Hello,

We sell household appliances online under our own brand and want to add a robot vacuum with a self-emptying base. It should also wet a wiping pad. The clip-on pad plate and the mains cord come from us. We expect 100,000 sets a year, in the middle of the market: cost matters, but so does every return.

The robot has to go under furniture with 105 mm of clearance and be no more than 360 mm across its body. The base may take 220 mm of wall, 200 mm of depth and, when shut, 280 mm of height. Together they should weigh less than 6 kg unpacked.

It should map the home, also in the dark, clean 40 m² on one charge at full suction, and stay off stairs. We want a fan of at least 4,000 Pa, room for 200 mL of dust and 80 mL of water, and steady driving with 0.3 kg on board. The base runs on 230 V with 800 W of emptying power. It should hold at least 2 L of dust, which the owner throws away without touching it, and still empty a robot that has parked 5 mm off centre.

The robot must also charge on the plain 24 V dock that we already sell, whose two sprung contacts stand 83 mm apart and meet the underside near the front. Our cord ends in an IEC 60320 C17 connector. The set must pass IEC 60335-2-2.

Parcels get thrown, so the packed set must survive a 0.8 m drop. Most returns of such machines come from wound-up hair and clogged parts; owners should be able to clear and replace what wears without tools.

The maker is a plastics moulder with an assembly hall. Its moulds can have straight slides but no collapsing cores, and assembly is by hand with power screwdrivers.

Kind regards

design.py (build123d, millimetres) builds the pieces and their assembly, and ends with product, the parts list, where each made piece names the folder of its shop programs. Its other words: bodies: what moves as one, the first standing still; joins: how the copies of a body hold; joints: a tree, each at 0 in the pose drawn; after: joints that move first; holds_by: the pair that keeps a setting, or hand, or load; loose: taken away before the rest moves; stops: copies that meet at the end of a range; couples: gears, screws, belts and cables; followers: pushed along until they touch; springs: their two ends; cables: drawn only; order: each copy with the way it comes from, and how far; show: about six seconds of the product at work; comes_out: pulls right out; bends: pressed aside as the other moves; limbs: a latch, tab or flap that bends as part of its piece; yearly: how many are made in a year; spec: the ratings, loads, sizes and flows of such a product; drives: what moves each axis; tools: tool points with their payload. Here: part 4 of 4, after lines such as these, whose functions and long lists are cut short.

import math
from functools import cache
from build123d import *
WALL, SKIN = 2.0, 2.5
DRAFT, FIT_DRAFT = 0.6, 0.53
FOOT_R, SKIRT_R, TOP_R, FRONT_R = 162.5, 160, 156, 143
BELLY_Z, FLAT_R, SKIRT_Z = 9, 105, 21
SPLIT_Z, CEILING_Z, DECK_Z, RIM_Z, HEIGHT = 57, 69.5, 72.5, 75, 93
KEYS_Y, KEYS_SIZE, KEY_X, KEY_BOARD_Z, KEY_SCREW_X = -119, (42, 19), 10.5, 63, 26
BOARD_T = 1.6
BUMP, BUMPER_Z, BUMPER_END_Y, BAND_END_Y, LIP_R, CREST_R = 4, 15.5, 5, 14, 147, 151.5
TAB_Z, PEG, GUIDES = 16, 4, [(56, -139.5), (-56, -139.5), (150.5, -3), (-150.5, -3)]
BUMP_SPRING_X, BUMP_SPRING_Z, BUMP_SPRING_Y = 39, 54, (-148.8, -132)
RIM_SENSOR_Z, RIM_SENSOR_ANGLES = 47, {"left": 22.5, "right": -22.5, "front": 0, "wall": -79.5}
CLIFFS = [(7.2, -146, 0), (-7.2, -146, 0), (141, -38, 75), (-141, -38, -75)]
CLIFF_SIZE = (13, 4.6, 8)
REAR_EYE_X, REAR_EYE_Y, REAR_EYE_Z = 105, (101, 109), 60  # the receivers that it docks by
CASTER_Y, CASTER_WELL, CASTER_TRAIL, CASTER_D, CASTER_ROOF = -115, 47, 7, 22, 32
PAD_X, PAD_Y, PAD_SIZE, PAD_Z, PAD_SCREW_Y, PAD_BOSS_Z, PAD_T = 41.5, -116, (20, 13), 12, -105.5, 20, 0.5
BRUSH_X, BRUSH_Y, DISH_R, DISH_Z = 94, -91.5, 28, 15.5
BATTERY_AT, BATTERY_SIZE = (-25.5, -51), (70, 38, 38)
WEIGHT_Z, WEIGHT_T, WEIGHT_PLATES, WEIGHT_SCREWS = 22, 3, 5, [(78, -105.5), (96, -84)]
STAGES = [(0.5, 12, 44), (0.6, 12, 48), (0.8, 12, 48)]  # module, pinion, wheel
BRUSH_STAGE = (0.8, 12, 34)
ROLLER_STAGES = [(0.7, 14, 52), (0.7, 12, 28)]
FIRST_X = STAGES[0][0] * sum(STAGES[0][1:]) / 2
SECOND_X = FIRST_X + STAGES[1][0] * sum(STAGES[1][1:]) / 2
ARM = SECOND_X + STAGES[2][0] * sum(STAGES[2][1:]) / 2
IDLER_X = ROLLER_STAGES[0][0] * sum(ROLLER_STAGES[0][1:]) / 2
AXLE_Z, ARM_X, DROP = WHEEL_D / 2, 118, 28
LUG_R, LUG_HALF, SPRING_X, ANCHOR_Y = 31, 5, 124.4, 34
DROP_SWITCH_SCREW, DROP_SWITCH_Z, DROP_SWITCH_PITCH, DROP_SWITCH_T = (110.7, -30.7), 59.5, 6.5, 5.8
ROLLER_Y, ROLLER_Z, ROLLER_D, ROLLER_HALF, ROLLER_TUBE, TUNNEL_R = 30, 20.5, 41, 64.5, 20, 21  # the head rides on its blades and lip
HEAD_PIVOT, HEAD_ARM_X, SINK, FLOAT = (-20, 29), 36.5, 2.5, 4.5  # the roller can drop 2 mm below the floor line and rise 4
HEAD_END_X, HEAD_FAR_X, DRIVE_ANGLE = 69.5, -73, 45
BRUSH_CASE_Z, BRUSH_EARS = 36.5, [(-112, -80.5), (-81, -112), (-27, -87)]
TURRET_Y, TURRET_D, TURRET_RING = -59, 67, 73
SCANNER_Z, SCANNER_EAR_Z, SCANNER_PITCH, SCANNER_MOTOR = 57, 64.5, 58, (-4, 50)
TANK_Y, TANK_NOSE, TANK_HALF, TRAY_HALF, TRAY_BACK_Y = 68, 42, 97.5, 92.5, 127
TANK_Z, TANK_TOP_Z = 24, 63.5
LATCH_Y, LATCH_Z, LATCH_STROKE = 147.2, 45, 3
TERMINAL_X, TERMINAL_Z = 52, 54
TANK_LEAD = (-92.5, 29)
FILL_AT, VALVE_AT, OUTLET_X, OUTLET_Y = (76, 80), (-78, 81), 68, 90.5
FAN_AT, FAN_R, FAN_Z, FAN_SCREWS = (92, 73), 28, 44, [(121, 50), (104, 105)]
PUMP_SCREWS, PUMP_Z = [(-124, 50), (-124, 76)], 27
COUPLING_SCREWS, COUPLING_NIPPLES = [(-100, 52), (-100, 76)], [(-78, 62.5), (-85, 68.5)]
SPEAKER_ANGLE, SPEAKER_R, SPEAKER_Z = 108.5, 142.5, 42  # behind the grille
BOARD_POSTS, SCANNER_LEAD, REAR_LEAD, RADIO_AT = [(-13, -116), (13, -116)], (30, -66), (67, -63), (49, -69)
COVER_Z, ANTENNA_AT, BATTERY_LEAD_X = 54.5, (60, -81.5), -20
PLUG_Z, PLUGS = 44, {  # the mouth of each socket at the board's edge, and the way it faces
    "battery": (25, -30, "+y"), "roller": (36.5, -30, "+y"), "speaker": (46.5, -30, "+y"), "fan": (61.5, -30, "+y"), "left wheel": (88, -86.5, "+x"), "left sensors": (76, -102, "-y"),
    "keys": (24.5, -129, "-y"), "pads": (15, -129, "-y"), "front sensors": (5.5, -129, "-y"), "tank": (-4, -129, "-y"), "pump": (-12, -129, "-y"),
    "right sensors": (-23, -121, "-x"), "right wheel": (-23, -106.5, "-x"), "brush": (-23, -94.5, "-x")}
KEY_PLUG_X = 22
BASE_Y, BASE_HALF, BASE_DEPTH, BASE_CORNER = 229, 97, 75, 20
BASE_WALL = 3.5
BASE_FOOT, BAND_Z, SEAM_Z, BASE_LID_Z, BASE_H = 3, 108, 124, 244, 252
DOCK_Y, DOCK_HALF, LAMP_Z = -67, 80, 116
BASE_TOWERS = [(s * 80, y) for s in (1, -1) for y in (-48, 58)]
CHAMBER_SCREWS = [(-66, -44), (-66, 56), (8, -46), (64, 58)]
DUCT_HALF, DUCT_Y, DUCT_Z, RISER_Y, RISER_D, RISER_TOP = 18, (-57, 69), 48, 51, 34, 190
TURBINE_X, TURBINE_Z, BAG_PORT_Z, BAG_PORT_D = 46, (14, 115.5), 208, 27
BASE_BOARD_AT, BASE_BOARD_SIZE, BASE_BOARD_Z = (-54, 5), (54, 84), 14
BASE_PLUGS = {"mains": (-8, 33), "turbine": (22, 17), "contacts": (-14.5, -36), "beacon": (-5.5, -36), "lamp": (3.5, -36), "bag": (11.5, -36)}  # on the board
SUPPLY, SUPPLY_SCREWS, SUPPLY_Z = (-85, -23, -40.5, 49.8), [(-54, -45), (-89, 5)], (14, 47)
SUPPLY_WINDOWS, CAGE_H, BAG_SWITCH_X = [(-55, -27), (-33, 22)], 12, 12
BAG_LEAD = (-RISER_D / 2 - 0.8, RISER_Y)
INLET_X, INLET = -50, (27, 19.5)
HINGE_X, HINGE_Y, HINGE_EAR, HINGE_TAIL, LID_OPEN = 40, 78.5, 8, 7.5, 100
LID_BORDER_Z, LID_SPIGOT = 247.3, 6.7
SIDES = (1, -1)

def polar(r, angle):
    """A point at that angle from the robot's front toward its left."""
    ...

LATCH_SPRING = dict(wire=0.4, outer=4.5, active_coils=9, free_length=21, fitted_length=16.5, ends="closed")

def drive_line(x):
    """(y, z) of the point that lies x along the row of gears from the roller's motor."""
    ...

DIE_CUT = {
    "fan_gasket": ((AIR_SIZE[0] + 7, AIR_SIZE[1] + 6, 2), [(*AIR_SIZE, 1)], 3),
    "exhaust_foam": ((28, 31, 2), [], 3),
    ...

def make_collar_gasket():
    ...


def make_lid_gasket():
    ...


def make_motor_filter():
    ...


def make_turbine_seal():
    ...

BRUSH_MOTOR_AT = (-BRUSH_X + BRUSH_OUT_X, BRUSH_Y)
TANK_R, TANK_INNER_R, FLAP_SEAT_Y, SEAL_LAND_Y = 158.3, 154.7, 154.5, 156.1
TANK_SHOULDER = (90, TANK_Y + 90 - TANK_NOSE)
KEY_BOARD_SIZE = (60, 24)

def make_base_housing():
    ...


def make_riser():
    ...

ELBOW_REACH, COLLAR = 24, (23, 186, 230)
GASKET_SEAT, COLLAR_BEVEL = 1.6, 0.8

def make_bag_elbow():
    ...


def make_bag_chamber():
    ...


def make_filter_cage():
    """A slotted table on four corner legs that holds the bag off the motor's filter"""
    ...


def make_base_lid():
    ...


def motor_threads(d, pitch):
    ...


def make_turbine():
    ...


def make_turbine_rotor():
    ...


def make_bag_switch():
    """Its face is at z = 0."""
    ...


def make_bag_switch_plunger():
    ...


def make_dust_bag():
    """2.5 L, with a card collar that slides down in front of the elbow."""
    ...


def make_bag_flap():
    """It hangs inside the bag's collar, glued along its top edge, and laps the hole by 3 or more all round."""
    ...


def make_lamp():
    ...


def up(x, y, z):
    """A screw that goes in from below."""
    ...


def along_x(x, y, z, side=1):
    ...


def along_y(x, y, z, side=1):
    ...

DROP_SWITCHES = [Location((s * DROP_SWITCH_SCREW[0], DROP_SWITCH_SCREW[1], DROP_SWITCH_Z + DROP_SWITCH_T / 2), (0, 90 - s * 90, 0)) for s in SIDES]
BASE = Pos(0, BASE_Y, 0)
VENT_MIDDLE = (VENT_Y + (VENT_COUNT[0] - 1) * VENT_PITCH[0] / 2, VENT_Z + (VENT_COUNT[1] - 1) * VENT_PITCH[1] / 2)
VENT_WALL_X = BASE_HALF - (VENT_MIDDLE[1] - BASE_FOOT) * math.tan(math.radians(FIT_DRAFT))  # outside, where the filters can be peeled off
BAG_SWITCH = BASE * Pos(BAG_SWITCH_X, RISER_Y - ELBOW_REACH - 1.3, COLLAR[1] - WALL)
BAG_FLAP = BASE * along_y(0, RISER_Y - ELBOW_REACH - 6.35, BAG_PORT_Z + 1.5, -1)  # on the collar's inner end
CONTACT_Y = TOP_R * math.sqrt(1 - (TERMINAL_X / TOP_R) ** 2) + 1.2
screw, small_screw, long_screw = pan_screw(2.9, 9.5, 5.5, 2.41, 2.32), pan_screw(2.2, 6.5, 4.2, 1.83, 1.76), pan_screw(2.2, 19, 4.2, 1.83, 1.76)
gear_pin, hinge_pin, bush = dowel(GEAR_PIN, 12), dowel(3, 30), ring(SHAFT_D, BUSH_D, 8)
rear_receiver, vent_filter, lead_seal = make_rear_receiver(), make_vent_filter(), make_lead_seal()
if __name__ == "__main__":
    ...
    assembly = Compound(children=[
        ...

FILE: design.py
        BASE * Pos(TURBINE_X, 0, 0) * make_turbine(),  # Turbine-1
        BASE * Pos(TURBINE_X, 0, 0) * make_turbine_rotor(),  # Turbine rotor-1
        BASE * Pos(TURBINE_X, 0, TURBINE_Z[1] - 1) * make_turbine_seal(),  # Turbine seal-1
        BASE * Pos(0, RISER_Y, DUCT_Z + WALL) * make_riser(),  # Riser-1
        BASE * make_base_housing(),  # Base housing-1
        *[BASE * along_x(s * VENT_WALL_X, *VENT_MIDDLE, s) * Rot(-s * FIT_DRAFT, 0, 0) * vent_filter for s in SIDES],  # Vent filter
        *[BASE * up(x, y, 97.5) * screw for x, y in BASE_TOWERS],  # Base screw
        BASE * along_y(0, 4.4 - BASE_DEPTH, LAMP_Z, -1) * make_lamp(),  # Lamp-1
        BASE * make_bag_chamber(),  # Bag chamber-1
        *[BASE * Pos(x, y, SEAM_Z + BASE_WALL) * screw for x, y in CHAMBER_SCREWS],  # Chamber screw
        BASE * Pos(TURBINE_X, 0, SEAM_Z + BASE_WALL) * make_motor_filter(),  # Motor filter-1
        BASE * Pos(TURBINE_X, 0, SEAM_Z + BASE_WALL + DIE_CUT["motor_filter"][2]) * make_filter_cage(),  # Filter cage-1
        BASE * Pos(0, RISER_Y, 0) * make_bag_elbow(),  # Bag elbow-1
        BASE * along_y(0, RISER_Y - ELBOW_REACH + GASKET_SEAT, BAG_PORT_Z, -1) * make_collar_gasket(),  # Collar gasket-1
        BAG_SWITCH * make_bag_switch(),  # Bag switch-1
        BAG_SWITCH * make_bag_switch_plunger(),  # Bag switch plunger-1
        BASE * make_dust_bag(),  # Dust bag-1
        BAG_FLAP * make_bag_flap(),  # Bag flap-1
        BASE * make_base_lid(),  # Base lid-1
        BASE * Pos(0, 0, LID_BORDER_Z - DIE_CUT["lid_gasket"][2]) * make_lid_gasket(),  # Lid gasket-1
        *[BASE * along_x(s * HINGE_X - 15, HINGE_Y, BASE_LID_Z) * hinge_pin for s in SIDES],  # Hinge pin
    ])


# ---------------------------------------------------------------- the product
def of(name, first, last=None):
    """Copies by their numbers: the first so many, or first to last."""
    return [f"{name}-{k}" for k in (range(first, last + 1) if last else range(1, first + 1))]


def ones(*names):
    return [f"{name}-1" for name in names]


def made(material, finish, *names, **more):
    return {name: {"folder": name.lower().replace(" ", "_"), "material": material, "finish": finish, **more} for name in names}


def bought(what, finish, *names, **more):
    return {name: {"bought": what, "finish": finish, **more} for name in names}


def put(copies, way=None, travel=30, **more):
    return {"put": [copies] if isinstance(copies, str) else copies, **({"from": list(way), "travel": travel} if way else {}), **more}


def hinge(name, on, at, axis, **more):
    return {"name": name, "type": "hinge", "on": on, "moves": name, "at": list(at), "axis": list(axis), **more}


def mesh(follows, drive, stage, follower, driver):
    return {"follows": follows, "drive": drive, "ratio": -stage[2] / stage[1], "between": [follower, driver]}


X, Y, UP, DOWN, FORE, RIGHT = (1, 0, 0), (0, 1, 0), (0, 0, 1), (0, 0, -1), (0, -1, 0), (-1, 0, 0)
BLACK, GLOSS, TEAL, WHITE, FOAM = "#2b2b2d plastic", "#1b1b1d plastic", "#5fd0cc plastic", "white plastic", "dark grey foam"
WHEEL_SIDES = [(1, "left", 1), (2, "right", -1)]
BRUSH_TRAIN = [("brush second gear", SECOND_X), ("brush first gear", FIRST_X), ("brush motor", 0)]


def gear_steps(k, out):
    return [put(f"Motor pinion-{k}", out, 15), put(of("Gear pin", 2 * k - 1, 2 * k), out, 15), put(f"First gear-{k}", out, 15)]


def wheel_module(k, side, s):
    out, inward = (s, 0, 0), (-s, 0, 0)
    return {"group": f"{side} module", "steps": [
        put(f"{side.title()} arm-1"), put(f"Axle bush-{k}", inward, 12), put([f"Wheel motor-{k}", f"Wheel motor rotor-{k}"], inward, 45), put(of("Wheel motor screw", 2 * k - 1, 2 * k), out, 15),
        *gear_steps(k, out), put(f"Axle gear-{k}", out, 32), put(f"Second gear-{k}", out, 15), put(f"Arm lid-{k}", out, 10), put(of("Arm screw", 4 * k - 3, 4 * k), out, 10),
        {"group": f"{side} wheel", "steps": [put(f"Wheel hub-{k}"), put(f"Tyre-{k}", inward, 25)]}, put(f"@{side} wheel", inward, 25), put(f"Wheel screw-{k}", inward, 15)]}


RED, DARK, GREY, BROWN, BLUE, HOSE = "red plastic", "black plastic", "grey plastic", "brown plastic", "blue plastic", "white rubber"
CLIFF_TOP = TAB_Z + 3 + CLIFF_SIZE[2]


def mouth(plug, aside=0.0):
    """Where a lead starts, in its plug on the main board."""
    x, y, facing = PLUGS[plug]
    depth = (9.5 if plug in ("battery", "roller") else 3.5) * (-1 if "+" in facing else 1)
    return (x + aside, y + depth, PLUG_Z) if "y" in facing else (x + depth, y + aside, PLUG_Z)


def base_plug(plug, dx, dy, high):
    return BASE_BOARD_AT[0] + BASE_PLUGS[plug][0] + dx, BASE_BOARD_AT[1] + BASE_PLUGS[plug][1] + dy, BASE_BOARD_Z + BOARD_T + high


def sealed(window, dx, dy):
    """A lead's way up through that seal on the supply cover."""
    return [(SUPPLY_WINDOWS[window][0] + dx, SUPPLY_WINDOWS[window][1] + dy, SUPPLY_Z[1] + dz) for dz in (-1, 3)]


def lead(d, finish, leave, arrive, *points, on="robot"):
    """A cable through points, which lie on that body unless they name another; those of the base are about its centre."""
    spots = [Vector(*p[:3]) + Vector(0, BASE_Y * (on == "base")) for p in points]
    ways = [Vector(leave), *[(b - a).normalized() + (c - b).normalized() for a, b, c in zip(spots, spots[1:], spots[2:])], Vector(arrive)]
    return {"d": d, "finish": finish, "through": [[p[3] if len(p) > 3 else on, [round(v, 2) for v in spot], [round(v, 3) for v in way.normalized()]] for p, spot, way in zip(points, spots, ways)]}


def pair(d, aside, leave, arrive, start, *points, on="robot"):
    """Two cores side by side, which spread to their pins where they leave a plug sideways."""
    close = Vector(aside) * d / 2
    pins = close if leave == UP else Vector(leave).cross(Vector(UP)) * max(1.25, 1.4 * d)
    return [lead(d, finish, leave, arrive, tuple(Vector(start) + pins * s), *[(*(Vector(*p[:3]) + close * s), *p[3:]) for p in points], on=on) for finish, s in ((RED, 1), (DARK, -1))]


# Leads and hoses
# Rails
#   mains     230 V, 3.6 A   inlet, fuse T5A, varistor and X2 capacitor on the base board; its 16 A relay switches the turbine, which has a thermal cut-out
#   dock      24 V, 0.9 A    supply module on the base board; contacts, tank terminals and coupling, or the underside pads, to the charger chip (0.83 A, 16.8 V), which needs no controller
#   base 5 V  5 V, 60 mA     regulator on the base board: controller, beacon, lamp; the bag switch, without which the turbine does not start
#   battery   14.4 V, 10 A   pack with protection, fuse and thermistor, on a 10 A plug; a power switch, closed by the start key or the dock and held by the controller, feeds all else
#   5 V       5 V, 1 A       step-down converter on the main board: scanner, amplifier
#   3.3 V     3.3 V, 0.4 A   regulator on the main board: controllers, gyro, encoders, sensors, keys
# Loads and inputs, each on the main board's plug of its name
#   left wheel, right wheel   an H-bridge each, limited to 1.4 A; two Hall signals in the same lead
#   roller, brush, pump       a low-side switch each, 1.5 A (3.5 at a start), 0.3 and 0.15 A; the shunts of roller and brush find a jam
#   fan                       its own brushless driver, 3.1 A (5.2 at a start) on two pins a pole; speed command and tacho in the same lead
#   scanner                   5 V, its motor's command and serial data; speaker: the class D amplifier
#   front, left, right sensors   cliff sensors, dock receiver, wall sensor, bumper barriers and drop switches, to the controller
#   rear receivers            they steer it backwards along the base's beams
#   keys                      start/pause is the stop button: it, or either drop switch, takes the drive from all motors; held, it switches the robot off
CABLES = [
    # Battery, with a loop that lets the pack come out far enough to be unplugged
    *pair(1.8, UP, Y, FORE, mouth("battery"), (25, -17, 39), (18, -6, 29), (0, -3, 26), (-16, -8, 32), (BATTERY_LEAD_X, -20, 41), (BATTERY_LEAD_X, BATTERY_AT[1] + BATTERY_SIZE[1] / 2, 41)),
    # Fan
    lead(3, DARK, Y, Y, mouth("fan"), (65, -20, 49), (80, -13.5, 61), (89.5, -3.5, 62), (90, 22, 62), (90, 42, 65), (FAN_AT[0], FAN_AT[1] - 16.5, 65.5)),
    # Roller motor
    *pair(1.3, UP, Y, X, mouth("roller"), (35, -22, 45), (29, -15, 48.5), (21.5, -7, 51), (20.5, 6, 52, "head"), (29.5, 10.8, 53.7, "head")),
    # Left wheel
    lead(2.4, DARK, X, DOWN, mouth("left wheel"), (97.5, -85, 52), (96, -77, 62.5), (89, -68.5, 64), (84.5, -63.5, 56.5), (83.3, -63.4, 39, "left arm")),
    # Right wheel
    lead(2.4, DARK, RIGHT, DOWN, mouth("right wheel"), (-40, -109, 48), (-56, -103, 56), (-70, -82, 62), (-80, -69, 64), (-84.3, -64, 56), (-83.3, -63.4, 39, "right arm")),
    # Side brush motor
    *pair(1, UP, RIGHT, RIGHT, mouth("brush"), (-29.5, -98, 47), (-36, -100, 50.5), (-42.8, -100, 50.5)),
    # Scanner: 150 mm, coiled under it, so that it is plugged in before it goes into its pocket
    lead(1.8, GREY, UP, Y, (SCANNER_LEAD[0], SCANNER_LEAD[1] - 1.2, 46), (SCANNER_LEAD[0], -65, 53.5),
         *[(x, y, SCANNER_Z + 1.1) for x, y in ((SCANNER_LEAD[0], -57.5), (23, -46), (8, -39), (-14, -41), (-25, -58), (-14, -79), (6, -81), (14, -70), (14, TURRET_Y - 3))]),
    # Antenna
    lead(1.1, GREY, UP, FORE, (RADIO_AT[0] + 6, RADIO_AT[1] + 6, 45), (RADIO_AT[0] + 6, -63.3, 52.5), (RADIO_AT[0] + 6, -68.5, 56.5), (RADIO_AT[0] + 6, ANTENNA_AT[1] + 4.5, COVER_Z + 0.7)),
    # Rear receivers
    lead(1.2, GREY, UP, Y, (REAR_LEAD[0] + 1, REAR_LEAD[1] - 1.2, 46), (68.5, -62, 56), (75, -47, 62), (81, -28, 66.5), (84, -6, 66), (85, 22, 64), (87, 34, 67), (98, 44, 68), (112, 58, 65), (114, 76, 64.5), (108, 86.5, 64), (REAR_EYE_X, 95, 63),
         (REAR_EYE_X, REAR_EYE_Y[0], REAR_EYE_Z + 2)),
    lead(1.2, GREY, UP, Y, (REAR_LEAD[0] - 1, REAR_LEAD[1] - 1.2, 46), (65, -62, 56), (57, -42, 60), (47, -20, 65), (32, 4, 66), (16, 14, 63), (-20, 16, 62), (-60, 22, 64), (-84, 36, 65), (-100, 52, 68), (-104, 78, 67), (-105, 92, 61),
         (-REAR_EYE_X, REAR_EYE_Y[0], REAR_EYE_Z)),
    # Keys: 170 mm, looped on the splash cover, so that the shell can be lifted clear to plug it
    lead(1.6, GREY, FORE, Y, mouth("keys"), (25, -133.5, 47.5), (27, -133, 55), *[(x, y, 57.5) for x, y in ((32, -123), (29, -107), (10, -102), (-18, -103), (-29, -115), (-18, -129))], (4, -135.5, 59), (16, -137.2, 60.5),
         (KEY_PLUG_X, KEYS_Y - KEY_BOARD_SIZE[1] / 2, KEY_BOARD_Z - 2.2)),
    # Speaker
    *pair(0.9, UP, Y, (1, 0.3, -0.5), mouth("speaker"), (49, -23, 47.5), (61, -21, 56), (78, -18, 63), (94, -8, 62), (95, 24, 61), (104, 41, 60), (124, 44, 58), (*polar(SPEAKER_R + 3.8, SPEAKER_ANGLE), SPEAKER_Z + 12)),
    # Pump
    *pair(1, UP, FORE, Y, mouth("pump"), (-20, -135, 48), (-33, -126, 56), (-50, -106, 60), (-54, -50, 61), (-60, 0, 60), (-80, 36, 57), (-92, 48, 50), (-120, 46, 42), (-134, 55.5, 36)),
    # Coupling: the tank's charging terminals
    *pair(1.1, X, FORE, DOWN, mouth("tank"), (-12, -136, 41), (-27, -132, 48), (-34, -121, 55), (-48, -104, 60), (-51.5, -50, 61), (-56, -0, 60), (-66, 48, 57), (-68, 65, PUMP_Z + 9)),
    # Underside pads
    lead(1.4, RED, FORE, X, mouth("pads", 1), (20, -134, 41), (25.5, -130, 36.5), (26.9, -115, 29.5), (26.5, -107.5, 22.5), (PAD_X - PAD_SIZE[0] / 2, PAD_SCREW_Y, PAD_BOSS_Z + 0.3)),
    lead(1.4, DARK, FORE, RIGHT, mouth("pads", -1), (9, -136, 39), (-8, -135, 38), (-28.5, -119.5, 33), (-26.5, -107.5, 23), (PAD_SIZE[0] / 2 - PAD_X, PAD_SCREW_Y, PAD_BOSS_Z + 0.3)),
    # Front sensors: two cliff sensors and the dock receiver
    lead(1.2, GREY, FORE, DOWN, mouth("front sensors", 2), (10, -134, 49), (15, -139, 55.5), (16, -145, 54), (12, -147, 42), (CLIFFS[0][0], CLIFFS[0][1], CLIFF_TOP)),
    lead(1.2, GREY, FORE, DOWN, mouth("front sensors", -2), (-1, -133.5, 48), (-11, -135, 53), (-16, -141, 55.5), (-15, -147, 50), (-10, -147, 40), (CLIFFS[1][0], CLIFFS[1][1], CLIFF_TOP)),
    lead(1.2, GREY, FORE, FORE, mouth("front sensors"), (4, -138.8, 49)),
    # Left sensors: bumper, wheel drop, cliff
    lead(1.2, GREY, FORE, (0, -1, 0), mouth("left sensors", -2), (71, -116, 50), (60, -121, 52), (53.1, -128.2, 52)),
    *pair(0.8, UP, FORE, X, mouth("left sensors"), (84, -107, 48), (100, -92, 57), (102, -70, 60), (101, -40, 61), (DROP_SWITCH_SCREW[0] - 3.15, DROP_SWITCH_SCREW[1] - 2, DROP_SWITCH_Z + 3)),
    lead(1.2, GREY, FORE, DOWN, mouth("left sensors", 2), (86, -106, 45), (104, -88, 54), (116, -74, 59), (127, -69, 59), (138.5, -56, 56), (141, -41, 40), (CLIFFS[2][0], CLIFFS[2][1], CLIFF_TOP)),
    # Right sensors: bumper, wheel drop, cliff, wall
    lead(1.2, GREY, RIGHT, FORE, mouth("right sensors", -2), (-40, -121, 46), (-49, -122, 51), (-53.1, -128.2, 52)),
    *pair(0.8, UP, RIGHT, RIGHT, mouth("right sensors", 0.6), (-48, -117, 48), (-63, -119, 54), (-90, -98, 58), (-101, -72, 60), (-101, -40, 61), (3.15 - DROP_SWITCH_SCREW[0], DROP_SWITCH_SCREW[1] - 2, DROP_SWITCH_Z + 3)),
    lead(1.2, GREY, RIGHT, DOWN, mouth("right sensors", -0.7), (-47, -115, 44.5), (-62.5, -103.5, 50), (-100, -88, 54), (-116, -74, 59), (-126.5, -70.5, 58.5), (-139, -56.5, 56), (-141, -41, 40), (CLIFFS[3][0], CLIFFS[3][1], CLIFF_TOP)),
    lead(1.2, GREY, RIGHT, DOWN, mouth("right sensors", 2), (-44, -112, 53), (-70, -100, 60), (-100.5, -86.5, 60.5), (-113, -75, 60.5), (-128.5, -67.5, 60), (-137, -52.5, 61), (-141, -33, 63.5), (*polar(FRONT_R + 0.7, RIM_SENSOR_ANGLES["wall"]), RIM_SENSOR_Z + 9.9)),
    # Water hoses, 2 x 4, from the coupling to the pump and back to the mop
    lead(4, HOSE, UP, DOWN, (PUMP_SCREWS[0][0] + 9, 59, PUMP_Z + 22), (-106.5, 60, 63), (-86, 62, 61.5), (*COUPLING_NIPPLES[0], PUMP_Z + 14)),
    lead(4, HOSE, UP, DOWN, (PUMP_SCREWS[0][0] + 9, 67, PUMP_Z + 22), (-110, 67.5, 59.5), (-98.5, 68.5, 62.5), (-88, 69, 55.5), (*COUPLING_NIPPLES[1], PUMP_Z + 14)),
    # In the tank, from its terminals through its dry rooms and the tunnel between them to the valve's duct
    lead(1, RED, FORE, FORE, (TERMINAL_X, 147, TERMINAL_Z), (50, 142.3, 51), (42, 144, 37), (31, 149, 28.5), (24, 149.4, 25.6), (0, 149.4, 25.4), (-24, 149.4, 25.6), (-31, 149, 28), (-55, 141.5, 28.5), (-72, 134.3, 28.5),
         (-86.8, 125.7, 28.5), (-92, 120.3, 28.5), (TANK_LEAD[0], TANK_SHOULDER[1], TANK_LEAD[1] - 0.6), on="tank"),
    lead(1, DARK, FORE, FORE, (-TERMINAL_X, 147, TERMINAL_Z), (-53.5, 142.3, 51), (-61, 139.5, 38), (-72, 134.3, 30.5), (-86.8, 125.7, 29.7), (-92, 120.3, 29.7), (TANK_LEAD[0], TANK_SHOULDER[1], TANK_LEAD[1] + 0.6), on="tank"),
    # In the base: mains, all under the supply cover; turbine, contacts, beacon
    lead(2, BROWN, FORE, DOWN, (INLET_X + 7, BASE_DEPTH - 17, 14), (-42, 50, 21), (-43, 47, 34), (-51, 41, 39.5), base_plug("mains", 4, 0, 14), on="base"),
    lead(2, BLUE, FORE, DOWN, (INLET_X - 7, BASE_DEPTH - 17, 14), (-55.5, 50, 21), (-53, 48.5, 34), (-60, 42, 39.5), base_plug("mains", -4, 0, 14), on="base"),
    lead(2, BROWN, UP, X, base_plug("turbine", 0, -4, 14), *sealed(1, 0, -1.2), (-27, 18, 62), (-8, 6, 65), (TURBINE_X - 24.7, -4, 60), on="base"),
    lead(2, BLUE, UP, X, base_plug("turbine", 0, 4, 14), *sealed(1, 0, 1.2), (-27, 22, 62), (-8, 14, 65), (TURBINE_X - 24.7, 4, 60), on="base"),
    lead(1.4, RED, UP, FORE, base_plug("contacts", 1, 0, 8), *sealed(0, -0.6, -1.9), (-52, -32, 58), (-20, -43, 60), (42, -48, 55), (TERMINAL_X, CONTACT_Y + 22 - BASE_Y, TERMINAL_Z), on="base"),
    lead(1.4, DARK, UP, FORE, base_plug("contacts", -1, 0, 8), *sealed(0, -0.7, -0.3), (-58, -31, 58), (-55, -46, 58), (-TERMINAL_X, CONTACT_Y + 22 - BASE_Y, TERMINAL_Z), on="base"),
    lead(1.6, GREY, UP, FORE, base_plug("beacon", 0, 0, 8), *sealed(0, -0.5, 1.5), (-52, -27, 62), (-40, -36, 72), (-20, -46, 86), (-15, -57.8, 90), on="base"),
    # Lamp and bag switch, each with a loop that lets housing and chamber be lifted clear; the switch's has a plug in the line under the chamber
    lead(1.2, GREY, UP, FORE, base_plug("lamp", 0, 0, 8), *sealed(0, 0.8, -1.2), (-60, -22, 66), (-76, -4, 70), (-72, 22, 70), (-52, 30, 70), (-38, 10, 70), (-33, -20, 70), (-20, -40, 82), (-11, -52, 95), (-8, -61, 104), (-8, -61.5, 111),
         (-3.5, -61.5, 116), (0, -66.6, LAMP_Z), on="base"),
    lead(1.2, GREY, UP, X, base_plug("bag", 0, 0, 8), *sealed(0, 0.8, 0.4), (-54, -23, 57), (-68, 2, 60), (-72, 40, 58), (-50, 54, 60), (-26, 48, 70), *[(*BAG_LEAD, z) for z in (100, 116, 122, 128, 134)], (-17, 42, 160), (-9, 29, 176),
         (BAG_SWITCH_X - 9.5, RISER_Y - ELBOW_REACH - 1.3, COLLAR[1] - 6), on="base"),
]

product = {
    "name": "Laser robot vacuum and mop with self-emptying base",
    "yearly": 100000,
    "pieces": {
        **made("ABS", BLACK, "Chassis", "Upper shell", "Bumper", "Bumper strip", "Turret cap", "Battery cover", "Left wheel cover", "Right wheel cover", "Wheel hub", "Head housing",
               "Fan duct", "Bag chamber", "Bag elbow", "Riser", "Filter cage"),
        **made("PA6-GF30", BLACK, "Roller tube"),
        **made("ABS V0", BLACK, "Base bottom", "Base housing", "Dock panel", "Motor shroud", "Supply cover"),
        **made("PC", "#48484b plastic", "Tank body", "Tank top", "Dust lid"),
        **made("PC", "clear", "Water tray", "Duct cover", "Splash cover"),
        **made("ABS", TEAL, "Roller frame", "Roller end", "Roller cap"),
        **made("PC", GLOSS, "Top panel", "Beacon window"),
        **made("PC", BLACK, "Base lid"),
        **made("PC", "#5c5c60 plastic", "Front window", "Side window"),
        **made("acetal (POM)", WHITE, "Motor pinion", "Second gear", "Roller pinion", "Roller gear"),
        **made("PA6", WHITE, "First gear", "Axle gear", "Roller idler", "Brush gear"),
        **made("acetal (POM)", GLOSS, "Caster swivel", "Tank latch", "Left arm", "Right arm", "Arm lid", "Roller gear case", "Roller gear lid", "Brush gear case", "Brush gear lid"),
        **made("PA6", GLOSS, "Caster roller"),
        **made("PA6", TEAL, "Brush hub"),
        **made("TPE", "#3c3c3e rubber", "Tyre"),
        **made("silicone", "#3c3c3e rubber", "Key pad", "Roller blades", "Fill plug"),
        **made("rubber EPDM", "black rubber", "Chute boot", "Frame lip", "Frame skid", "Inlet flap", "Port flap", "Turbine mount"),
        **made("foam", FOAM, "Fan gasket", "Exhaust foam", "Dust seal", "Filter sponge", "Dock seal", "Turbine seal", "Lid gasket", "Motor filter", "Filter gasket", "Vent filter", "Lead seal", "Collar gasket"),
        **made("brass C260", "nickel", "Charging pad", "Tank terminal"),
        **made("cold-heading steel C10C", "zinc steel", "Caster stem"),
        **made("mild steel S235", "zinc steel", "Counterweight"),
        **made("stainless steel 304", "stainless steel", "Bumper spring", "Wheel spring", "Latch spring"),
        **made("FR4", "green", "Main board", "Key board", "Base board"),

        **bought("TAPPING 2.9x9.5", "blackened steel", "Shell screw", "Board screw", "Battery screw", "Wheel screw", "Wheel cover screw", "Brush case screw", "Fan screw", "Pump screw", "Dock screw",
                 "Base board screw", "Supply screw", "Shroud screw", "Base screw", "Weight screw"),
        **bought("large washer ISO 7093, 3.2 x 9 x 0.8", "zinc steel", "Weight washer", material="mild steel S235", grams=0.35),
        **bought("TAPPING 2.9x9.5", "stainless steel", "Chamber screw", material="stainless steel 304"),
        **bought("TAPPING 2.2x6.5", "stainless steel", "Tank screw", material="stainless steel 304"),
        **bought("TAPPING 2.2x6.5", "blackened steel", "Key board screw", "Pad screw", "Strip screw", "Arm screw", "Head lid screw", "Duct screw", "Beacon screw"),
        **bought("TAPPING 2.2x19", "blackened steel", "Head screw"),
        **bought("TAPPING 2.9x13", "blackened steel", "Scanner screw"),
        **bought("TAPPING 2x10", "blackened steel", "Switch screw"),
        # The motors' screws go in with thread-locking compound
        **bought("ISO7045 M3x5", "zinc steel", "Wheel motor screw"),
        **bought("ISO7045 M2.5x5", "zinc steel", "Roller motor screw"),
        **bought("ISO7045 M2x4", "zinc steel", "Brush motor screw"),
        **bought("ISO2338 2x12", "steel", "Gear pin"),
        **bought("centre-grooved pin ISO 8742 3x30", "steel", "Hinge pin", material="steel C45", grams=1.7),
        **bought("grooved pin ISO 8740 3x32", "steel", "Caster pin", material="steel C45", grams=1.8),
        **bought("half-length grooved pin ISO 8745 3x20", "steel", "Roller pin", material="steel C45", grams=1.1),
        **bought("BEARING 683", "steel", "Bearing inner ring", "Bearing outer ring"),
        **bought("sintered bronze bush 8 x 11 x 8", "bronze", "Axle bush", material="sintered bronze", grams=2.4),
        **bought("sintered bronze bush 8 x 11 x 5", "bronze", "Roller bush", material="sintered bronze", grams=1.5),
        **bought("brushed DC motor RK-370 12 V 3 W with Hall encoder, knurled shaft", "zinc steel", "Wheel motor", grams=54, threads=motor_threads(3, 0.5)),
        **bought("brushed DC motor RK-370 12 V 3 W with Hall encoder, knurled shaft", "steel", "Wheel motor rotor", grams=3),
        **bought("brushed DC motor RS-385 14.4 V 12 W, knurled shaft", "zinc steel", "Roller motor", grams=78, threads=motor_threads(2.5, 0.45)),
        **bought("brushed DC motor RS-385 14.4 V 12 W, knurled shaft", "steel", "Roller motor rotor", grams=1.7),
        **bought("brushed DC motor RC-300 12 V 1 W, knurled shaft", "zinc steel", "Brush motor", grams=22, threads=motor_threads(2, 0.4)),
        **bought("brushed DC motor RC-300 12 V 1 W, knurled shaft", "steel", "Brush motor rotor", grams=0.6),
        **bought("360 degree laser scanner 5 V 2 W with motor and belt", BLACK, "Scanner", grams=95),
        **bought("360 degree laser scanner 5 V 2 W with motor and belt", "#2f8f9c plastic", "Scanner rotor", grams=55),
        **bought("brushless blower fan 14.4 V 45 W, 5000 Pa, with motor driver", BLACK, "Fan", grams=115),
        **bought("brushless blower fan 14.4 V 45 W, 5000 Pa, with motor driver", WHITE, "Impeller", grams=35),
        **bought("vacuum motor 230 V 800 W, class II, with thermal cut-out", "zinc steel", "Turbine", grams=860),
        **bought("vacuum motor 230 V 800 W, class II, with thermal cut-out", "aluminium", "Turbine rotor", grams=90),
        **bought("lithium-ion battery pack 14.4 V 3200 mAh, 4 x 18650 of 10 A, with protection, fuse, thermistor and keyed socket", "#2a5db0 plastic", "Battery", grams=200),
        **bought("infrared cliff sensor 3.3 V", GLOSS, "Cliff sensor", grams=2),
        **bought("slotted light barrier sensor 3.3 V", GLOSS, "Light barrier", grams=2),
        **bought("infrared sensor 3.3 V", GLOSS, "Infrared sensor", grams=2),
        **bought("infrared receiver 38 kHz 3.3 V", GLOSS, "Rear receiver", grams=0.5),
        **bought("self-adhesive antenna 2.4 GHz with coaxial lead", GLOSS, "Antenna", grams=1),
        **bought("microswitch 30 V 0.1 A", GLOSS, "Drop switch", grams=0.7),
        **bought("microswitch 30 V 0.1 A", "red plastic", "Drop switch plunger", grams=0.1),
        **bought("sealed microswitch 30 V 0.1 A with pin plunger", GLOSS, "Bag switch", grams=0.7),
        **bought("sealed microswitch 30 V 0.1 A with pin plunger", "red plastic", "Bag switch plunger", grams=0.1),
        **bought("speaker 28 mm 8 ohm 1 W", "zinc steel", "Speaker", grams=8),
        **bought("diaphragm water pump 12 V 1.5 W", WHITE, "Pump", grams=30),
        **bought("quick coupling, two hose nipples and two spring pins", WHITE, "Coupling", grams=5),
        **bought("quick coupling socket with check valves and two contacts", WHITE, "Tank valve", grams=4),
        **bought("pleated fine filter 54 x 35.5 x 12", WHITE, "Fine filter", grams=8),
        **bought("nylon mesh filter 54 x 35.5", "grey plastic", "Mesh filter", grams=2),
        **bought("nylon bristle tuft", "#4a4a4c plastic", "Bristles", material="PA6", grams=0.3),
        **bought("nonwoven dust bag 2.5 L with collar and rubber flap", "white fabric", "Dust bag", material="fabric", grams=25),
        **bought("nonwoven dust bag 2.5 L with collar and rubber flap", "black rubber", "Bag flap", material="rubber EPDM", grams=1.4),
        **bought("spring-loaded charging contact 24 V 2 A", "nickel", "Dock contact", grams=4),
        **bought("infrared beacon module 5 V 0.2 W", "green", "Beacon", grams=5),
        **bought("LED 3", WHITE, "Lamp"),
        **bought("mains inlet IEC 60320 C18 250 V 10 A", GLOSS, "Mains inlet", grams=9),
        **bought("FOOT 10x3", "black rubber", "Foot"),
    },
    "bodies": {
        "base": ones("Base bottom"),
        "lid": ones("Base lid", "Lid gasket"),
        "turbine": ones("Turbine rotor"),
        "bag": ones("Dust bag", "Bag flap"),
        "bag plunger": ones("Bag switch plunger"),
        "robot": [
            *ones("Chassis", "Upper shell", "Top panel", "Turret cap", "Scanner", "Key pad", "Key board", "Main board", "Splash cover", "Battery", "Battery cover", "Speaker", "Left wheel cover", "Right wheel cover",
                  "Brush gear case", "Brush gear lid", "Brush motor", "Fan duct", "Fan", "Fan gasket", "Exhaust foam", "Pump", "Coupling", "Antenna"),
            *of("Shell screw", 6), *of("Scanner screw", 4), *of("Key board screw", 2), *of("Board screw", 5), *of("Battery screw", 4), *of("Charging pad", 2), *of("Pad screw", 2), *of("Cliff sensor", 4),
            *of("Light barrier", 2), *of("Infrared sensor", 2), *of("Bumper spring", 2), *of("Wheel spring", 2), *of("Wheel cover screw", 4), *of("Drop switch", 2), *of("Switch screw", 2), *of("Gear pin", 5, 6),
            *of("Brush case screw", 3), *of("Brush motor screw", 2), *of("Fan screw", 2), *of("Pump screw", 4), *of("Rear receiver", 2), *of("Counterweight", WEIGHT_PLATES), *of("Weight washer", 2), *of("Weight screw", 2)],
        "bumper": [*ones("Bumper", "Bumper strip", "Front window", "Side window"), *of("Strip screw", 8)],
        **{f"{side} {name}": copies for k, side, s in WHEEL_SIDES for name, copies in {
            "arm": [f"{side.title()} arm-1", f"Arm lid-{k}", f"Wheel motor-{k}", f"Axle bush-{k}", *of("Arm screw", 4 * k - 3, 4 * k), *of("Wheel motor screw", 2 * k - 1, 2 * k), *of("Gear pin", 2 * k - 1, 2 * k)],
            "wheel": [f"{name}-{k}" for name in ("Axle gear", "Wheel hub", "Tyre", "Wheel screw")],
            "second gear": [f"Second gear-{k}"], "first gear": [f"First gear-{k}"], "motor": [f"Wheel motor rotor-{k}", f"Motor pinion-{k}"], "plunger": [f"Drop switch plunger-{k}"]}.items()},
        "caster swivel": ones("Caster swivel", "Caster stem", "Caster pin"),
        "caster roller": ones("Caster roller"),
        "head": [*ones("Head housing", "Chute boot", "Roller gear case", "Roller gear lid", "Head lid screw", "Roller motor", "Roller bush", "Bearing outer ring", "Roller cap", "Roller frame", "Frame lip"),
                 "Gear pin-7", *of("Head screw", 3), *of("Roller motor screw", 2), *of("Frame skid", 2)],
        "roller": [*ones("Roller gear", "Roller tube", "Roller blades", "Roller pin", "Bearing inner ring"), *of("Roller end", 2)],
        "roller idler": ones("Roller idler"),
        "roller motor": ones("Roller motor rotor", "Roller pinion"),
        "side brush": [*ones("Brush gear", "Brush hub"), *of("Bristles", 3)],
        "brush second gear": ["Second gear-3"],
        "brush first gear": ["First gear-3"],
        "brush motor": ["Brush motor rotor-1", "Motor pinion-3"],
        "scanner": ones("Scanner rotor"),
        "fan": ones("Impeller"),
        "tank": [*ones("Tank body", "Water tray", "Tank top", "Dust lid", "Dust seal", "Latch spring", "Fill plug", "Tank valve", "Inlet flap", "Port flap", "Filter gasket", "Fine filter", "Filter sponge", "Mesh filter"),
                 *of("Tank screw", 4), *of("Tank terminal", 2)],
        "latch": ones("Tank latch"),
    },
    "joins": [
        # Knurled or grooved steel in plastic; pins and bushes that are shut in as well; rubber and foam that are oversize
        *[[a, b, "press"] for a, b in [
            ("Caster stem-1", "Caster swivel-1"), ("Caster pin-1", "Caster swivel-1"), ("Roller pinion-1", "Roller motor rotor-1"), ("Motor pinion-3", "Brush motor rotor-1"),
            *[(f"Motor pinion-{k}", f"Wheel motor rotor-{k}") for k in (1, 2)], ("Roller pin-1", "Roller end-2"), ("Bearing inner ring-1", "Roller pin-1"), *[(c, "Bag chamber-1") for c in of("Hinge pin", 2)],
            ("Gear pin-7", "Roller gear case-1"), ("Roller bush-1", "Roller gear case-1"), *[(c, "Brush gear case-1") for c in of("Gear pin", 5, 6)],
            *[(c, f"{side.title()} arm-1") for k, side, s in WHEEL_SIDES for c in (f"Axle bush-{k}", *of("Gear pin", 2 * k - 1, 2 * k))],
            ("Fill plug-1", "Tank body-1"), ("Dust seal-1", "Tank body-1"), ("Motor filter-1", "Bag chamber-1")]],
        *[[a, b, "glue"] for a, b in [
            ("Front window-1", "Bumper-1"), ("Side window-1", "Bumper-1"), ("Speaker-1", "Chassis-1"), *[(c, "Chassis-1") for c in of("Cliff sensor", 4)], ("Fan gasket-1", "Fan duct-1"), ("Exhaust foam-1", "Fan-1"),
            ("Chute boot-1", "Head housing-1"), *[(c, "Roller tube-1") for c in of("Roller end", 2)], ("Bearing outer ring-1", "Roller cap-1"), *[(c, "Roller frame-1") for c in ("Frame lip-1", *of("Frame skid", 2))],
            ("Dust seal-1", "Dust lid-1"), *[(c, "Tank body-1") for c in ("Tank valve-1", *of("Tank terminal", 2))],
            *[(c, "Dock panel-1") for c in ("Dock seal-1", "Beacon window-1", *of("Dock contact", 2))], ("Lamp-1", "Base housing-1"), ("Riser-1", "Bag chamber-1"), ("Bag elbow-1", "Riser-1"),
            ("Lid gasket-1", "Base lid-1"), *[(c, "Base bottom-1") for c in of("Foot", 4)], *[(c, "Upper shell-1") for c in of("Rear receiver", 2)], ("Antenna-1", "Splash cover-1"),
            ("Filter gasket-1", "Fine filter-1"), *[(c, "Base housing-1") for c in of("Vent filter", 2)], *[(c, "Supply cover-1") for c in of("Lead seal", 2)], ("Bag switch-1", "Bag elbow-1"), ("Collar gasket-1", "Bag elbow-1"),
            ("Inlet flap-1", "Tank body-1"), ("Port flap-1", "Tank body-1"), ("Bag flap-1", "Dust bag-1"),  # along their top edges only
            *[(c, "Brush hub-1") for c in of("Bristles", 3)]]],
        ["Tyre-1", "Wheel hub-1", "overmould"], ["Tyre-2", "Wheel hub-2", "overmould"], ["Roller blades-1", "Roller tube-1", "overmould"],
        ["Head housing-1", "Roller frame-1", "snap"], ["Top panel-1", "Upper shell-1", "snap"], ["Brush hub-1", "Brush gear-1", "snap"], ["Water tray-1", "Tank body-1", "weld"],
        ["Filter cage-1", "Motor filter-1", "rests"],
    ],
    "joints": [
        hinge("lid", "base", (0, BASE_Y + HINGE_Y, BASE_LID_Z), RIGHT, range=[0, LID_OPEN]),
        hinge("turbine", "base", (TURBINE_X, BASE_Y, 60), UP),
        {"name": "bag", "type": "slide", "on": "base", "moves": "bag", "at": [0, BASE_Y + RISER_Y - ELBOW_REACH - 1.3, BAG_PORT_Z], "axis": UP, "range": [0, 120], "comes_out": True, "holds_by": "hand", "after": {"lid": LID_OPEN}},
        {"name": "bag plunger", "type": "slide", "on": "base", "moves": "bag plunger", "at": list(BAG_SWITCH.position), "axis": UP, "range": [0, 1]},
        # The robot only stands against the dock, and drives and steers freely on its two wheels
        {"name": "travel", "type": "slide", "on": "base", "moves": "robot", "at": [0, 0, AXLE_Z], "axis": FORE, "range": [0, 320], "loose": True},
        {"name": "bumper", "type": "slide", "on": "robot", "moves": "bumper", "at": [0, -FRONT_R, TAB_Z + 1], "axis": Y, "range": [0, BUMP]},
        *[joint for k, side, s in WHEEL_SIDES for joint in (
            hinge(f"{side} arm", "robot", (s * 104, -ARM, AXLE_Z), RIGHT, range=[0, DROP], lifted=True),
            hinge(f"{side} wheel", f"{side} arm", (s * 113, 0, AXLE_Z), X),
            {"name": f"{side} plunger", "type": "slide", "on": "robot", "moves": f"{side} plunger", "at": list((DROP_SWITCHES[k - 1] * Pos(8.3, -4, 0)).position), "axis": Y, "range": [0, 1.3]},
            *[hinge(f"{side} {name}", f"{side} arm", (s * (ARM_X + 5), x - ARM, AXLE_Z), X) for name, x in (("second gear", SECOND_X), ("first gear", FIRST_X), ("motor", 0))])],
        hinge("caster swivel", "robot", (0, CASTER_Y, CASTER_ROOF + 2), UP),
        hinge("caster roller", "caster swivel", (0, CASTER_Y + CASTER_TRAIL, CASTER_D / 2), X),
        hinge("head", "robot", (0, *HEAD_PIVOT), X, range=[-SINK, FLOAT], lifted=True, holds_by="load"),  # the floor carries it
        hinge("roller", "head", (0, ROLLER_Y, ROLLER_Z), X),
        hinge("roller idler", "head", (HEAD_END_X + 5, *drive_line(IDLER_X)), X),
        hinge("roller motor", "head", (HEAD_END_X, *drive_line(0)), X),
        hinge("side brush", "robot", (-BRUSH_X, BRUSH_Y, 25), UP),
        *[hinge(name, "robot", (BRUSH_MOTOR_AT[0] - x, BRUSH_Y, BRUSH_CASE_Z - 5), UP) for name, x in BRUSH_TRAIN],
        hinge("scanner", "robot", (0, TURRET_Y, DECK_Z), UP),
        hinge("fan", "robot", (*FAN_AT, 62), UP),
        {"name": "latch", "type": "slide", "on": "tank", "moves": "latch", "at": [0, LATCH_Y, 56], "axis": DOWN, "range": [0, LATCH_STROKE]},
        {"name": "tank", "type": "slide", "on": "robot", "moves": "tank", "at": [0, 100, TANK_Z], "axis": Y, "range": [0, 100], "comes_out": True, "after": {"travel": 320, "latch": LATCH_STROKE}},
    ],
    "stops": [
        {"joint": "lid", "at": LID_OPEN, "between": ["Base lid-1", "Bag chamber-1"]},
        *[{"joint": "bumper", "at": at, "between": ["Bumper strip-1", "Chassis-1"]} for at in (0, BUMP)],
        *[{"joint": f"{side} arm", "at": at, "between": [f"{side.title()} arm-1", "Chassis-1"]} for k, side, s in WHEEL_SIDES for at in (0, DROP)],
        {"joint": "head", "at": -SINK, "between": ["Head housing-1", "Chassis-1"]},
        {"joint": "head", "at": FLOAT, "between": ["Head housing-1", "Upper shell-1"]},
        {"joint": "latch", "at": 0, "between": ["Tank latch-1", "Tank top-1"]},
        {"joint": "latch", "at": LATCH_STROKE, "between": ["Tank latch-1", "Tank body-1"]},
    ],
    "followers": [{"joint": f"{side} plunger", "between": [f"Drop switch plunger-{k}", f"{side.title()} arm-1"], "toward": -1} for k, side, s in WHEEL_SIDES]
    + [{"joint": "bag plunger", "between": ["Bag switch plunger-1", "Dust bag-1"], "toward": 1}],
    "bends": [["Chute boot-1", "Tank body-1"], ["Chute boot-1", "Upper shell-1"]],
    "couples": [
        *[couple for k, side, s in WHEEL_SIDES for couple in (
            mesh(f"{side} second gear", f"{side} wheel", STAGES[2], f"Second gear-{k}", f"Axle gear-{k}"),
            mesh(f"{side} first gear", f"{side} second gear", STAGES[1], f"First gear-{k}", f"Second gear-{k}"),
            mesh(f"{side} motor", f"{side} first gear", STAGES[0], f"Motor pinion-{k}", f"First gear-{k}"))],
        mesh("brush second gear", "side brush", BRUSH_STAGE, "Second gear-3", "Brush gear-1"),
        mesh("brush first gear", "brush second gear", STAGES[1], "First gear-3", "Second gear-3"),
        mesh("brush motor", "brush first gear", STAGES[0], "Motor pinion-3", "First gear-3"),
        mesh("roller idler", "roller", ROLLER_STAGES[1], "Roller idler-1", "Roller gear-1"),
        mesh("roller motor", "roller idler", ROLLER_STAGES[0], "Roller pinion-1", "Roller idler-1"),
    ],
    "drives": [
        *[{"joint": f"{side} wheel", "by": [f"Wheel motor-{k}", f"Wheel motor rotor-{k}"], "rated": 0.15, "peak": 0.6, "speed": 510} for k, side, s in WHEEL_SIDES],
        {"joint": "roller", "by": ["Roller motor-1", "Roller motor rotor-1"], "rated": 0.07, "peak": 0.3, "speed": 7200},
        {"joint": "side brush", "by": ["Brush motor-1", "Brush motor rotor-1"], "rated": 0.03, "peak": 0.1, "speed": 900},
        {"joint": "scanner", "by": ["Scanner-1", "Scanner rotor-1"], "rated": 0.004, "peak": 0.01, "speed": 1980},
        {"joint": "fan", "by": ["Fan-1", "Impeller-1"], "rated": 0.018, "peak": 0.03, "speed": 120000},
        {"joint": "turbine", "by": ["Turbine-1", "Turbine rotor-1"], "rated": 0.18, "peak": 0.4, "speed": 180000},
    ],
    # A full bin and 100 mL of water; the robot stands on wheels and caster with them
    "tools": [{"on": "Tank body-1", "at": [0, 105, 40], "payload_kg": 0.3}],
    "limbs": [
        {"name": "inlet flap", "of": "Inlet flap-1", "box": [[-33, -8, -1], [33, 13, 2]], "at": [0, TANK_Y + WALL + 1.3, 47.5], "axis": X, "range": [0, 45]},
        {"name": "port flap", "of": "Port flap-1", "box": [[-19, -6, -1], [19, 11, 2]], "at": [0, FLAP_SEAT_Y + 1.5, 44], "axis": X, "range": [0, 45]},
    ],
    "springs": [
        *[{"copy": f"Bumper spring-{k}", "from": ["bumper", [s * BUMP_SPRING_X, BUMP_SPRING_Y[0], BUMP_SPRING_Z]], "to": ["robot", [s * BUMP_SPRING_X, BUMP_SPRING_Y[1], BUMP_SPRING_Z]]} for k, side, s in WHEEL_SIDES],
        *[{"copy": f"Wheel spring-{k}", "from": [f"{side} arm", [s * SPRING_X, 1.8 - ARM, AXLE_Z + LUG_R]], "to": ["robot", [s * SPRING_X, ANCHOR_Y - 2, AXLE_Z + LUG_R]]} for k, side, s in WHEEL_SIDES],
        {"copy": "Latch spring-1", "from": ["tank", [0, LATCH_Y, LATCH_Z]], "to": ["latch", [0, LATCH_Y, LATCH_Z + LATCH_SPRING["fitted_length"]]]},
    ],
    "cables": CABLES,
    "order": [
        put("Base bottom-1"), put(of("Foot", 4), DOWN, 10), put("Duct cover-1", DOWN, 10), put(of("Duct screw", 4), DOWN, 10),
        {"group": "dock face", "steps": [put("Dock panel-1"), put("Dock seal-1", FORE, 15), put(of("Dock contact", 2), FORE, 25), put("Beacon window-1", Y, 15), put("Beacon-1", Y, 15), put("Beacon screw-1", Y, 12)]},
        put("@dock face", FORE, 20), put(of("Dock screw", 2), Y, 12), put("Base board-1", UP, 100), put(of("Base board screw", 4), UP, 15), put("Turbine mount-1", UP, 15),
        put("Mains inlet-1", UP, 25), put("Supply cover-1", UP, 100), put(of("Supply screw", 2), UP, 40), put(of("Lead seal", 2), UP, 10),
        put("Motor shroud-1", UP, 100), put(of("Shroud screw", 2), UP, 70), put(["Turbine-1", "Turbine rotor-1"], UP, 110), put("Turbine seal-1", UP, 15),
        {"group": "base shell", "steps": [put("Base housing-1"), put("Lamp-1", Y, 6), put("Vent filter-1", X, 10), put("Vent filter-2", RIGHT, 10)]},
        put("@base shell", UP, 195), put(of("Base screw", 4), DOWN, 110),
        {"group": "chamber", "steps": [put("Bag chamber-1"), put("Riser-1", DOWN, 70),
                                       {"group": "elbow", "steps": [put("Bag elbow-1"), put("Collar gasket-1", FORE, 10), put(["Bag switch-1", "Bag switch plunger-1"], DOWN, 10)]}, put("@elbow", UP, 70)]},
        put("@chamber", UP, 80), put(of("Chamber screw", 4), UP, 15), *[put(piece, path=[[0, 0, 20], [0, -16, 0], [0, 0, 110]]) for piece in ("Motor filter-1", "Filter cage-1")], put(["Dust bag-1", "Bag flap-1"], UP, 120),
        {"group": "base lid", "steps": [put("Base lid-1"), put("Lid gasket-1", DOWN, 12)]}, put("@base lid", UP, 15), put("Hinge pin-1", X, 34), put("Hinge pin-2", RIGHT, 34),
        {"group": "robot", "steps": [
            put("Chassis-1"), put(of("Charging pad", 2), UP, 50), put(of("Pad screw", 2), UP, 12), *[put(plate, UP, 45) for plate in of("Counterweight", WEIGHT_PLATES)], put(of("Weight washer", 2), UP, 10), put(of("Weight screw", 2), UP, 15),
            put(of("Cliff sensor", 4), UP, 45), put([*of("Light barrier", 2), *of("Infrared sensor", 2)], UP, 15), put("Speaker-1", UP, 25),
            {"group": "caster", "steps": [put("Caster swivel-1"), put("Caster roller-1", DOWN, 25), put("Caster pin-1", X, 40)]}, put("@caster", DOWN, 35), put("Caster stem-1", UP, 20),
            *[step for k, side, s in WHEEL_SIDES for step in (wheel_module(k, side, s), put(f"@{side} module", DOWN, 70), put(f"{side.title()} wheel cover-1", DOWN, 20))],
            put(of("Wheel cover screw", 4), DOWN, 15), put(of("Wheel spring", 2), UP, 12), *[put([f"Drop switch-{k}", f"Drop switch plunger-{k}"], UP, 15) for k in (1, 2)], put(of("Switch screw", 2), UP, 12),
            {"group": "brush drive", "steps": [put("Brush gear case-1"), put(["Brush motor-1", "Brush motor rotor-1"], UP, 12), put(of("Brush motor screw", 2), DOWN, 15), *gear_steps(3, DOWN),
                                               put("Brush gear-1", DOWN, 15), put("Second gear-3", DOWN, 30), put("Brush gear lid-1", DOWN, 20)]},
            put("@brush drive", UP, 55), put(of("Brush case screw", 3), UP, 15),
            {"group": "head", "steps": [
                {"group": "roller drive", "steps": [put("Roller gear case-1"), put("Roller bush-1", RIGHT, 10), put(["Roller motor-1", "Roller motor rotor-1"], RIGHT, 15), put(of("Roller motor screw", 2), X, 15), put("Roller pinion-1", X, 15),
                                                    put("Gear pin-7", X, 15), put("Roller gear-1", X, 18), put("Roller idler-1", X, 15), put("Roller gear lid-1", X, 10), put("Head lid screw-1", X, 10)]},
                put("Head housing-1"), put("@roller drive", X, 45), put(of("Head screw", 3), X, 25), put("Chute boot-1", Y, 15)]},
            put("@head", UP, 65),
            put("Fan duct-1", UP, 45), put(["Fan-1", "Impeller-1"], UP, 30), put(of("Fan screw", 2), UP, 15), put("Fan gasket-1", (-1, 1, 0), 8), put("Exhaust foam-1", UP, 25),
            put(["Pump-1", "Coupling-1"], UP, 45), put(of("Pump screw", 4), UP, 15), put("Main board-1", UP, 30), put("Splash cover-1", UP, 25), put(of("Board screw", 5), UP, 20),
            put("Antenna-1", UP, 10), put(of("Bumper spring", 2), UP, 10),
            {"group": "tank", "steps": [put("Tank body-1"), put("Water tray-1", DOWN, 10), put(["Fill plug-1", "Tank valve-1"], UP, 45), put(of("Tank terminal", 2), Y, 10), put("Inlet flap-1", path=[[0, 2, 0], [0, 0, 40]]), put("Port flap-1", Y, 10),
                                        {"group": "filter", "steps": [put("Fine filter-1"), put("Filter gasket-1", (1, -1, 0), 10)]}, put("@filter", UP, 42), put("Mesh filter-1", UP, 42), put("Filter sponge-1", UP, 42),
                                        put("Latch spring-1", UP, 22), put("Tank latch-1", UP, 20), put("Tank top-1", UP, 12),
                                        put(of("Tank screw", 4), UP, 10), {"group": "dust lid", "steps": [put("Dust lid-1"), put("Dust seal-1", DOWN, 10)]}, put("@dust lid", UP, 10)]},
            put("@tank", Y, 100),
            {"group": "top", "steps": [put("Upper shell-1"), put("Key pad-1", DOWN, 20), put("Key board-1", DOWN, 15), put(of("Key board screw", 2), DOWN, 10), put(of("Rear receiver", 2), DOWN, 45)]},
            put("@top", UP, 55), put(of("Shell screw", 6), DOWN, 50), put(["Scanner-1", "Scanner rotor-1"], UP, 22), put("Turret cap-1", UP, 28), put(of("Scanner screw", 4), UP, 15), put("Top panel-1", UP, 28),
            {"group": "bumper", "steps": [put("Bumper-1"), put("Front window-1", Y, 10), put("Side window-1", X, 10)]},
            put("@bumper", FORE, 60), put("Bumper strip-1", DOWN, 20), put(of("Strip screw", 8), DOWN, 10),
            put("Battery-1", DOWN, 45), put("Battery cover-1", DOWN, 12), put(of("Battery screw", 4), DOWN, 15),
            {"group": "roller", "steps": [put("Roller tube-1"), put("Roller blades-1", X, 135), put("Roller end-1", X, 12), put("Roller end-2", RIGHT, 12), put("Roller pin-1", RIGHT, 20),
                                          put(["Bearing inner ring-1", "Bearing outer ring-1"], RIGHT, 10), put("Roller cap-1", RIGHT, 10)]},
            put("@roller", path=[[-4, 0, 0], [0, 0, -45]]),
            {"group": "frame", "steps": [put("Roller frame-1"), put("Frame lip-1", UP, 12), put(of("Frame skid", 2), DOWN, 8)]}, put("@frame", DOWN, 26),
            {"group": "brush", "steps": [put("Brush hub-1"), put(of("Bristles", 3), DOWN, 10)]}, put("@brush", DOWN, 15)]},
        put("@robot", FORE, 60),
    ],
    "show": [
        {"move": {"scanner": 360, "fan": 720, "side brush": 180, "roller": 360}, "seconds": 0.5, "steady": True},
        {"move": {"travel": 300, "left wheel": 506, "right wheel": 506, "caster roller": 1563, "scanner": 1800, "fan": 3600, "side brush": 900, "roller": 1800}, "seconds": 2, "steady": True},
        {"move": {"bumper": BUMP, "head": FLOAT, "scanner": 2160, "side brush": 1080, "roller": 2340}, "seconds": 0.5, "steady": True},
        {"move": {"bumper": 0, "head": 0, "travel": 0, "left wheel": 0, "right wheel": 0, "caster roller": 0, "scanner": 3600, "side brush": 1800, "roller": 3600}, "seconds": 2, "steady": True},
        {"move": {"turbine": 1440}, "seconds": 0.6, "steady": True},
        {"move": {"lid": 90}, "seconds": 1},
    ],
    "spec": {"grams": 5400, "size": [2 * FOOT_R, None, BASE_H], "volts": 230, "watts": 800,
             "flows": [{"of": "air", "in": [0, BASE_Y + DUCT_Y[0] + 14, 36], "out": [0, BASE_Y + RISER_Y - 12, BAG_PORT_Z], "bore": 25},
                       {"of": "water", "in": [-OUTLET_X, VALVE_AT[1], 17], "out": [OUTLET_X, OUTLET_Y, BELLY_Z + 0.3], "bore": 1}]},
}
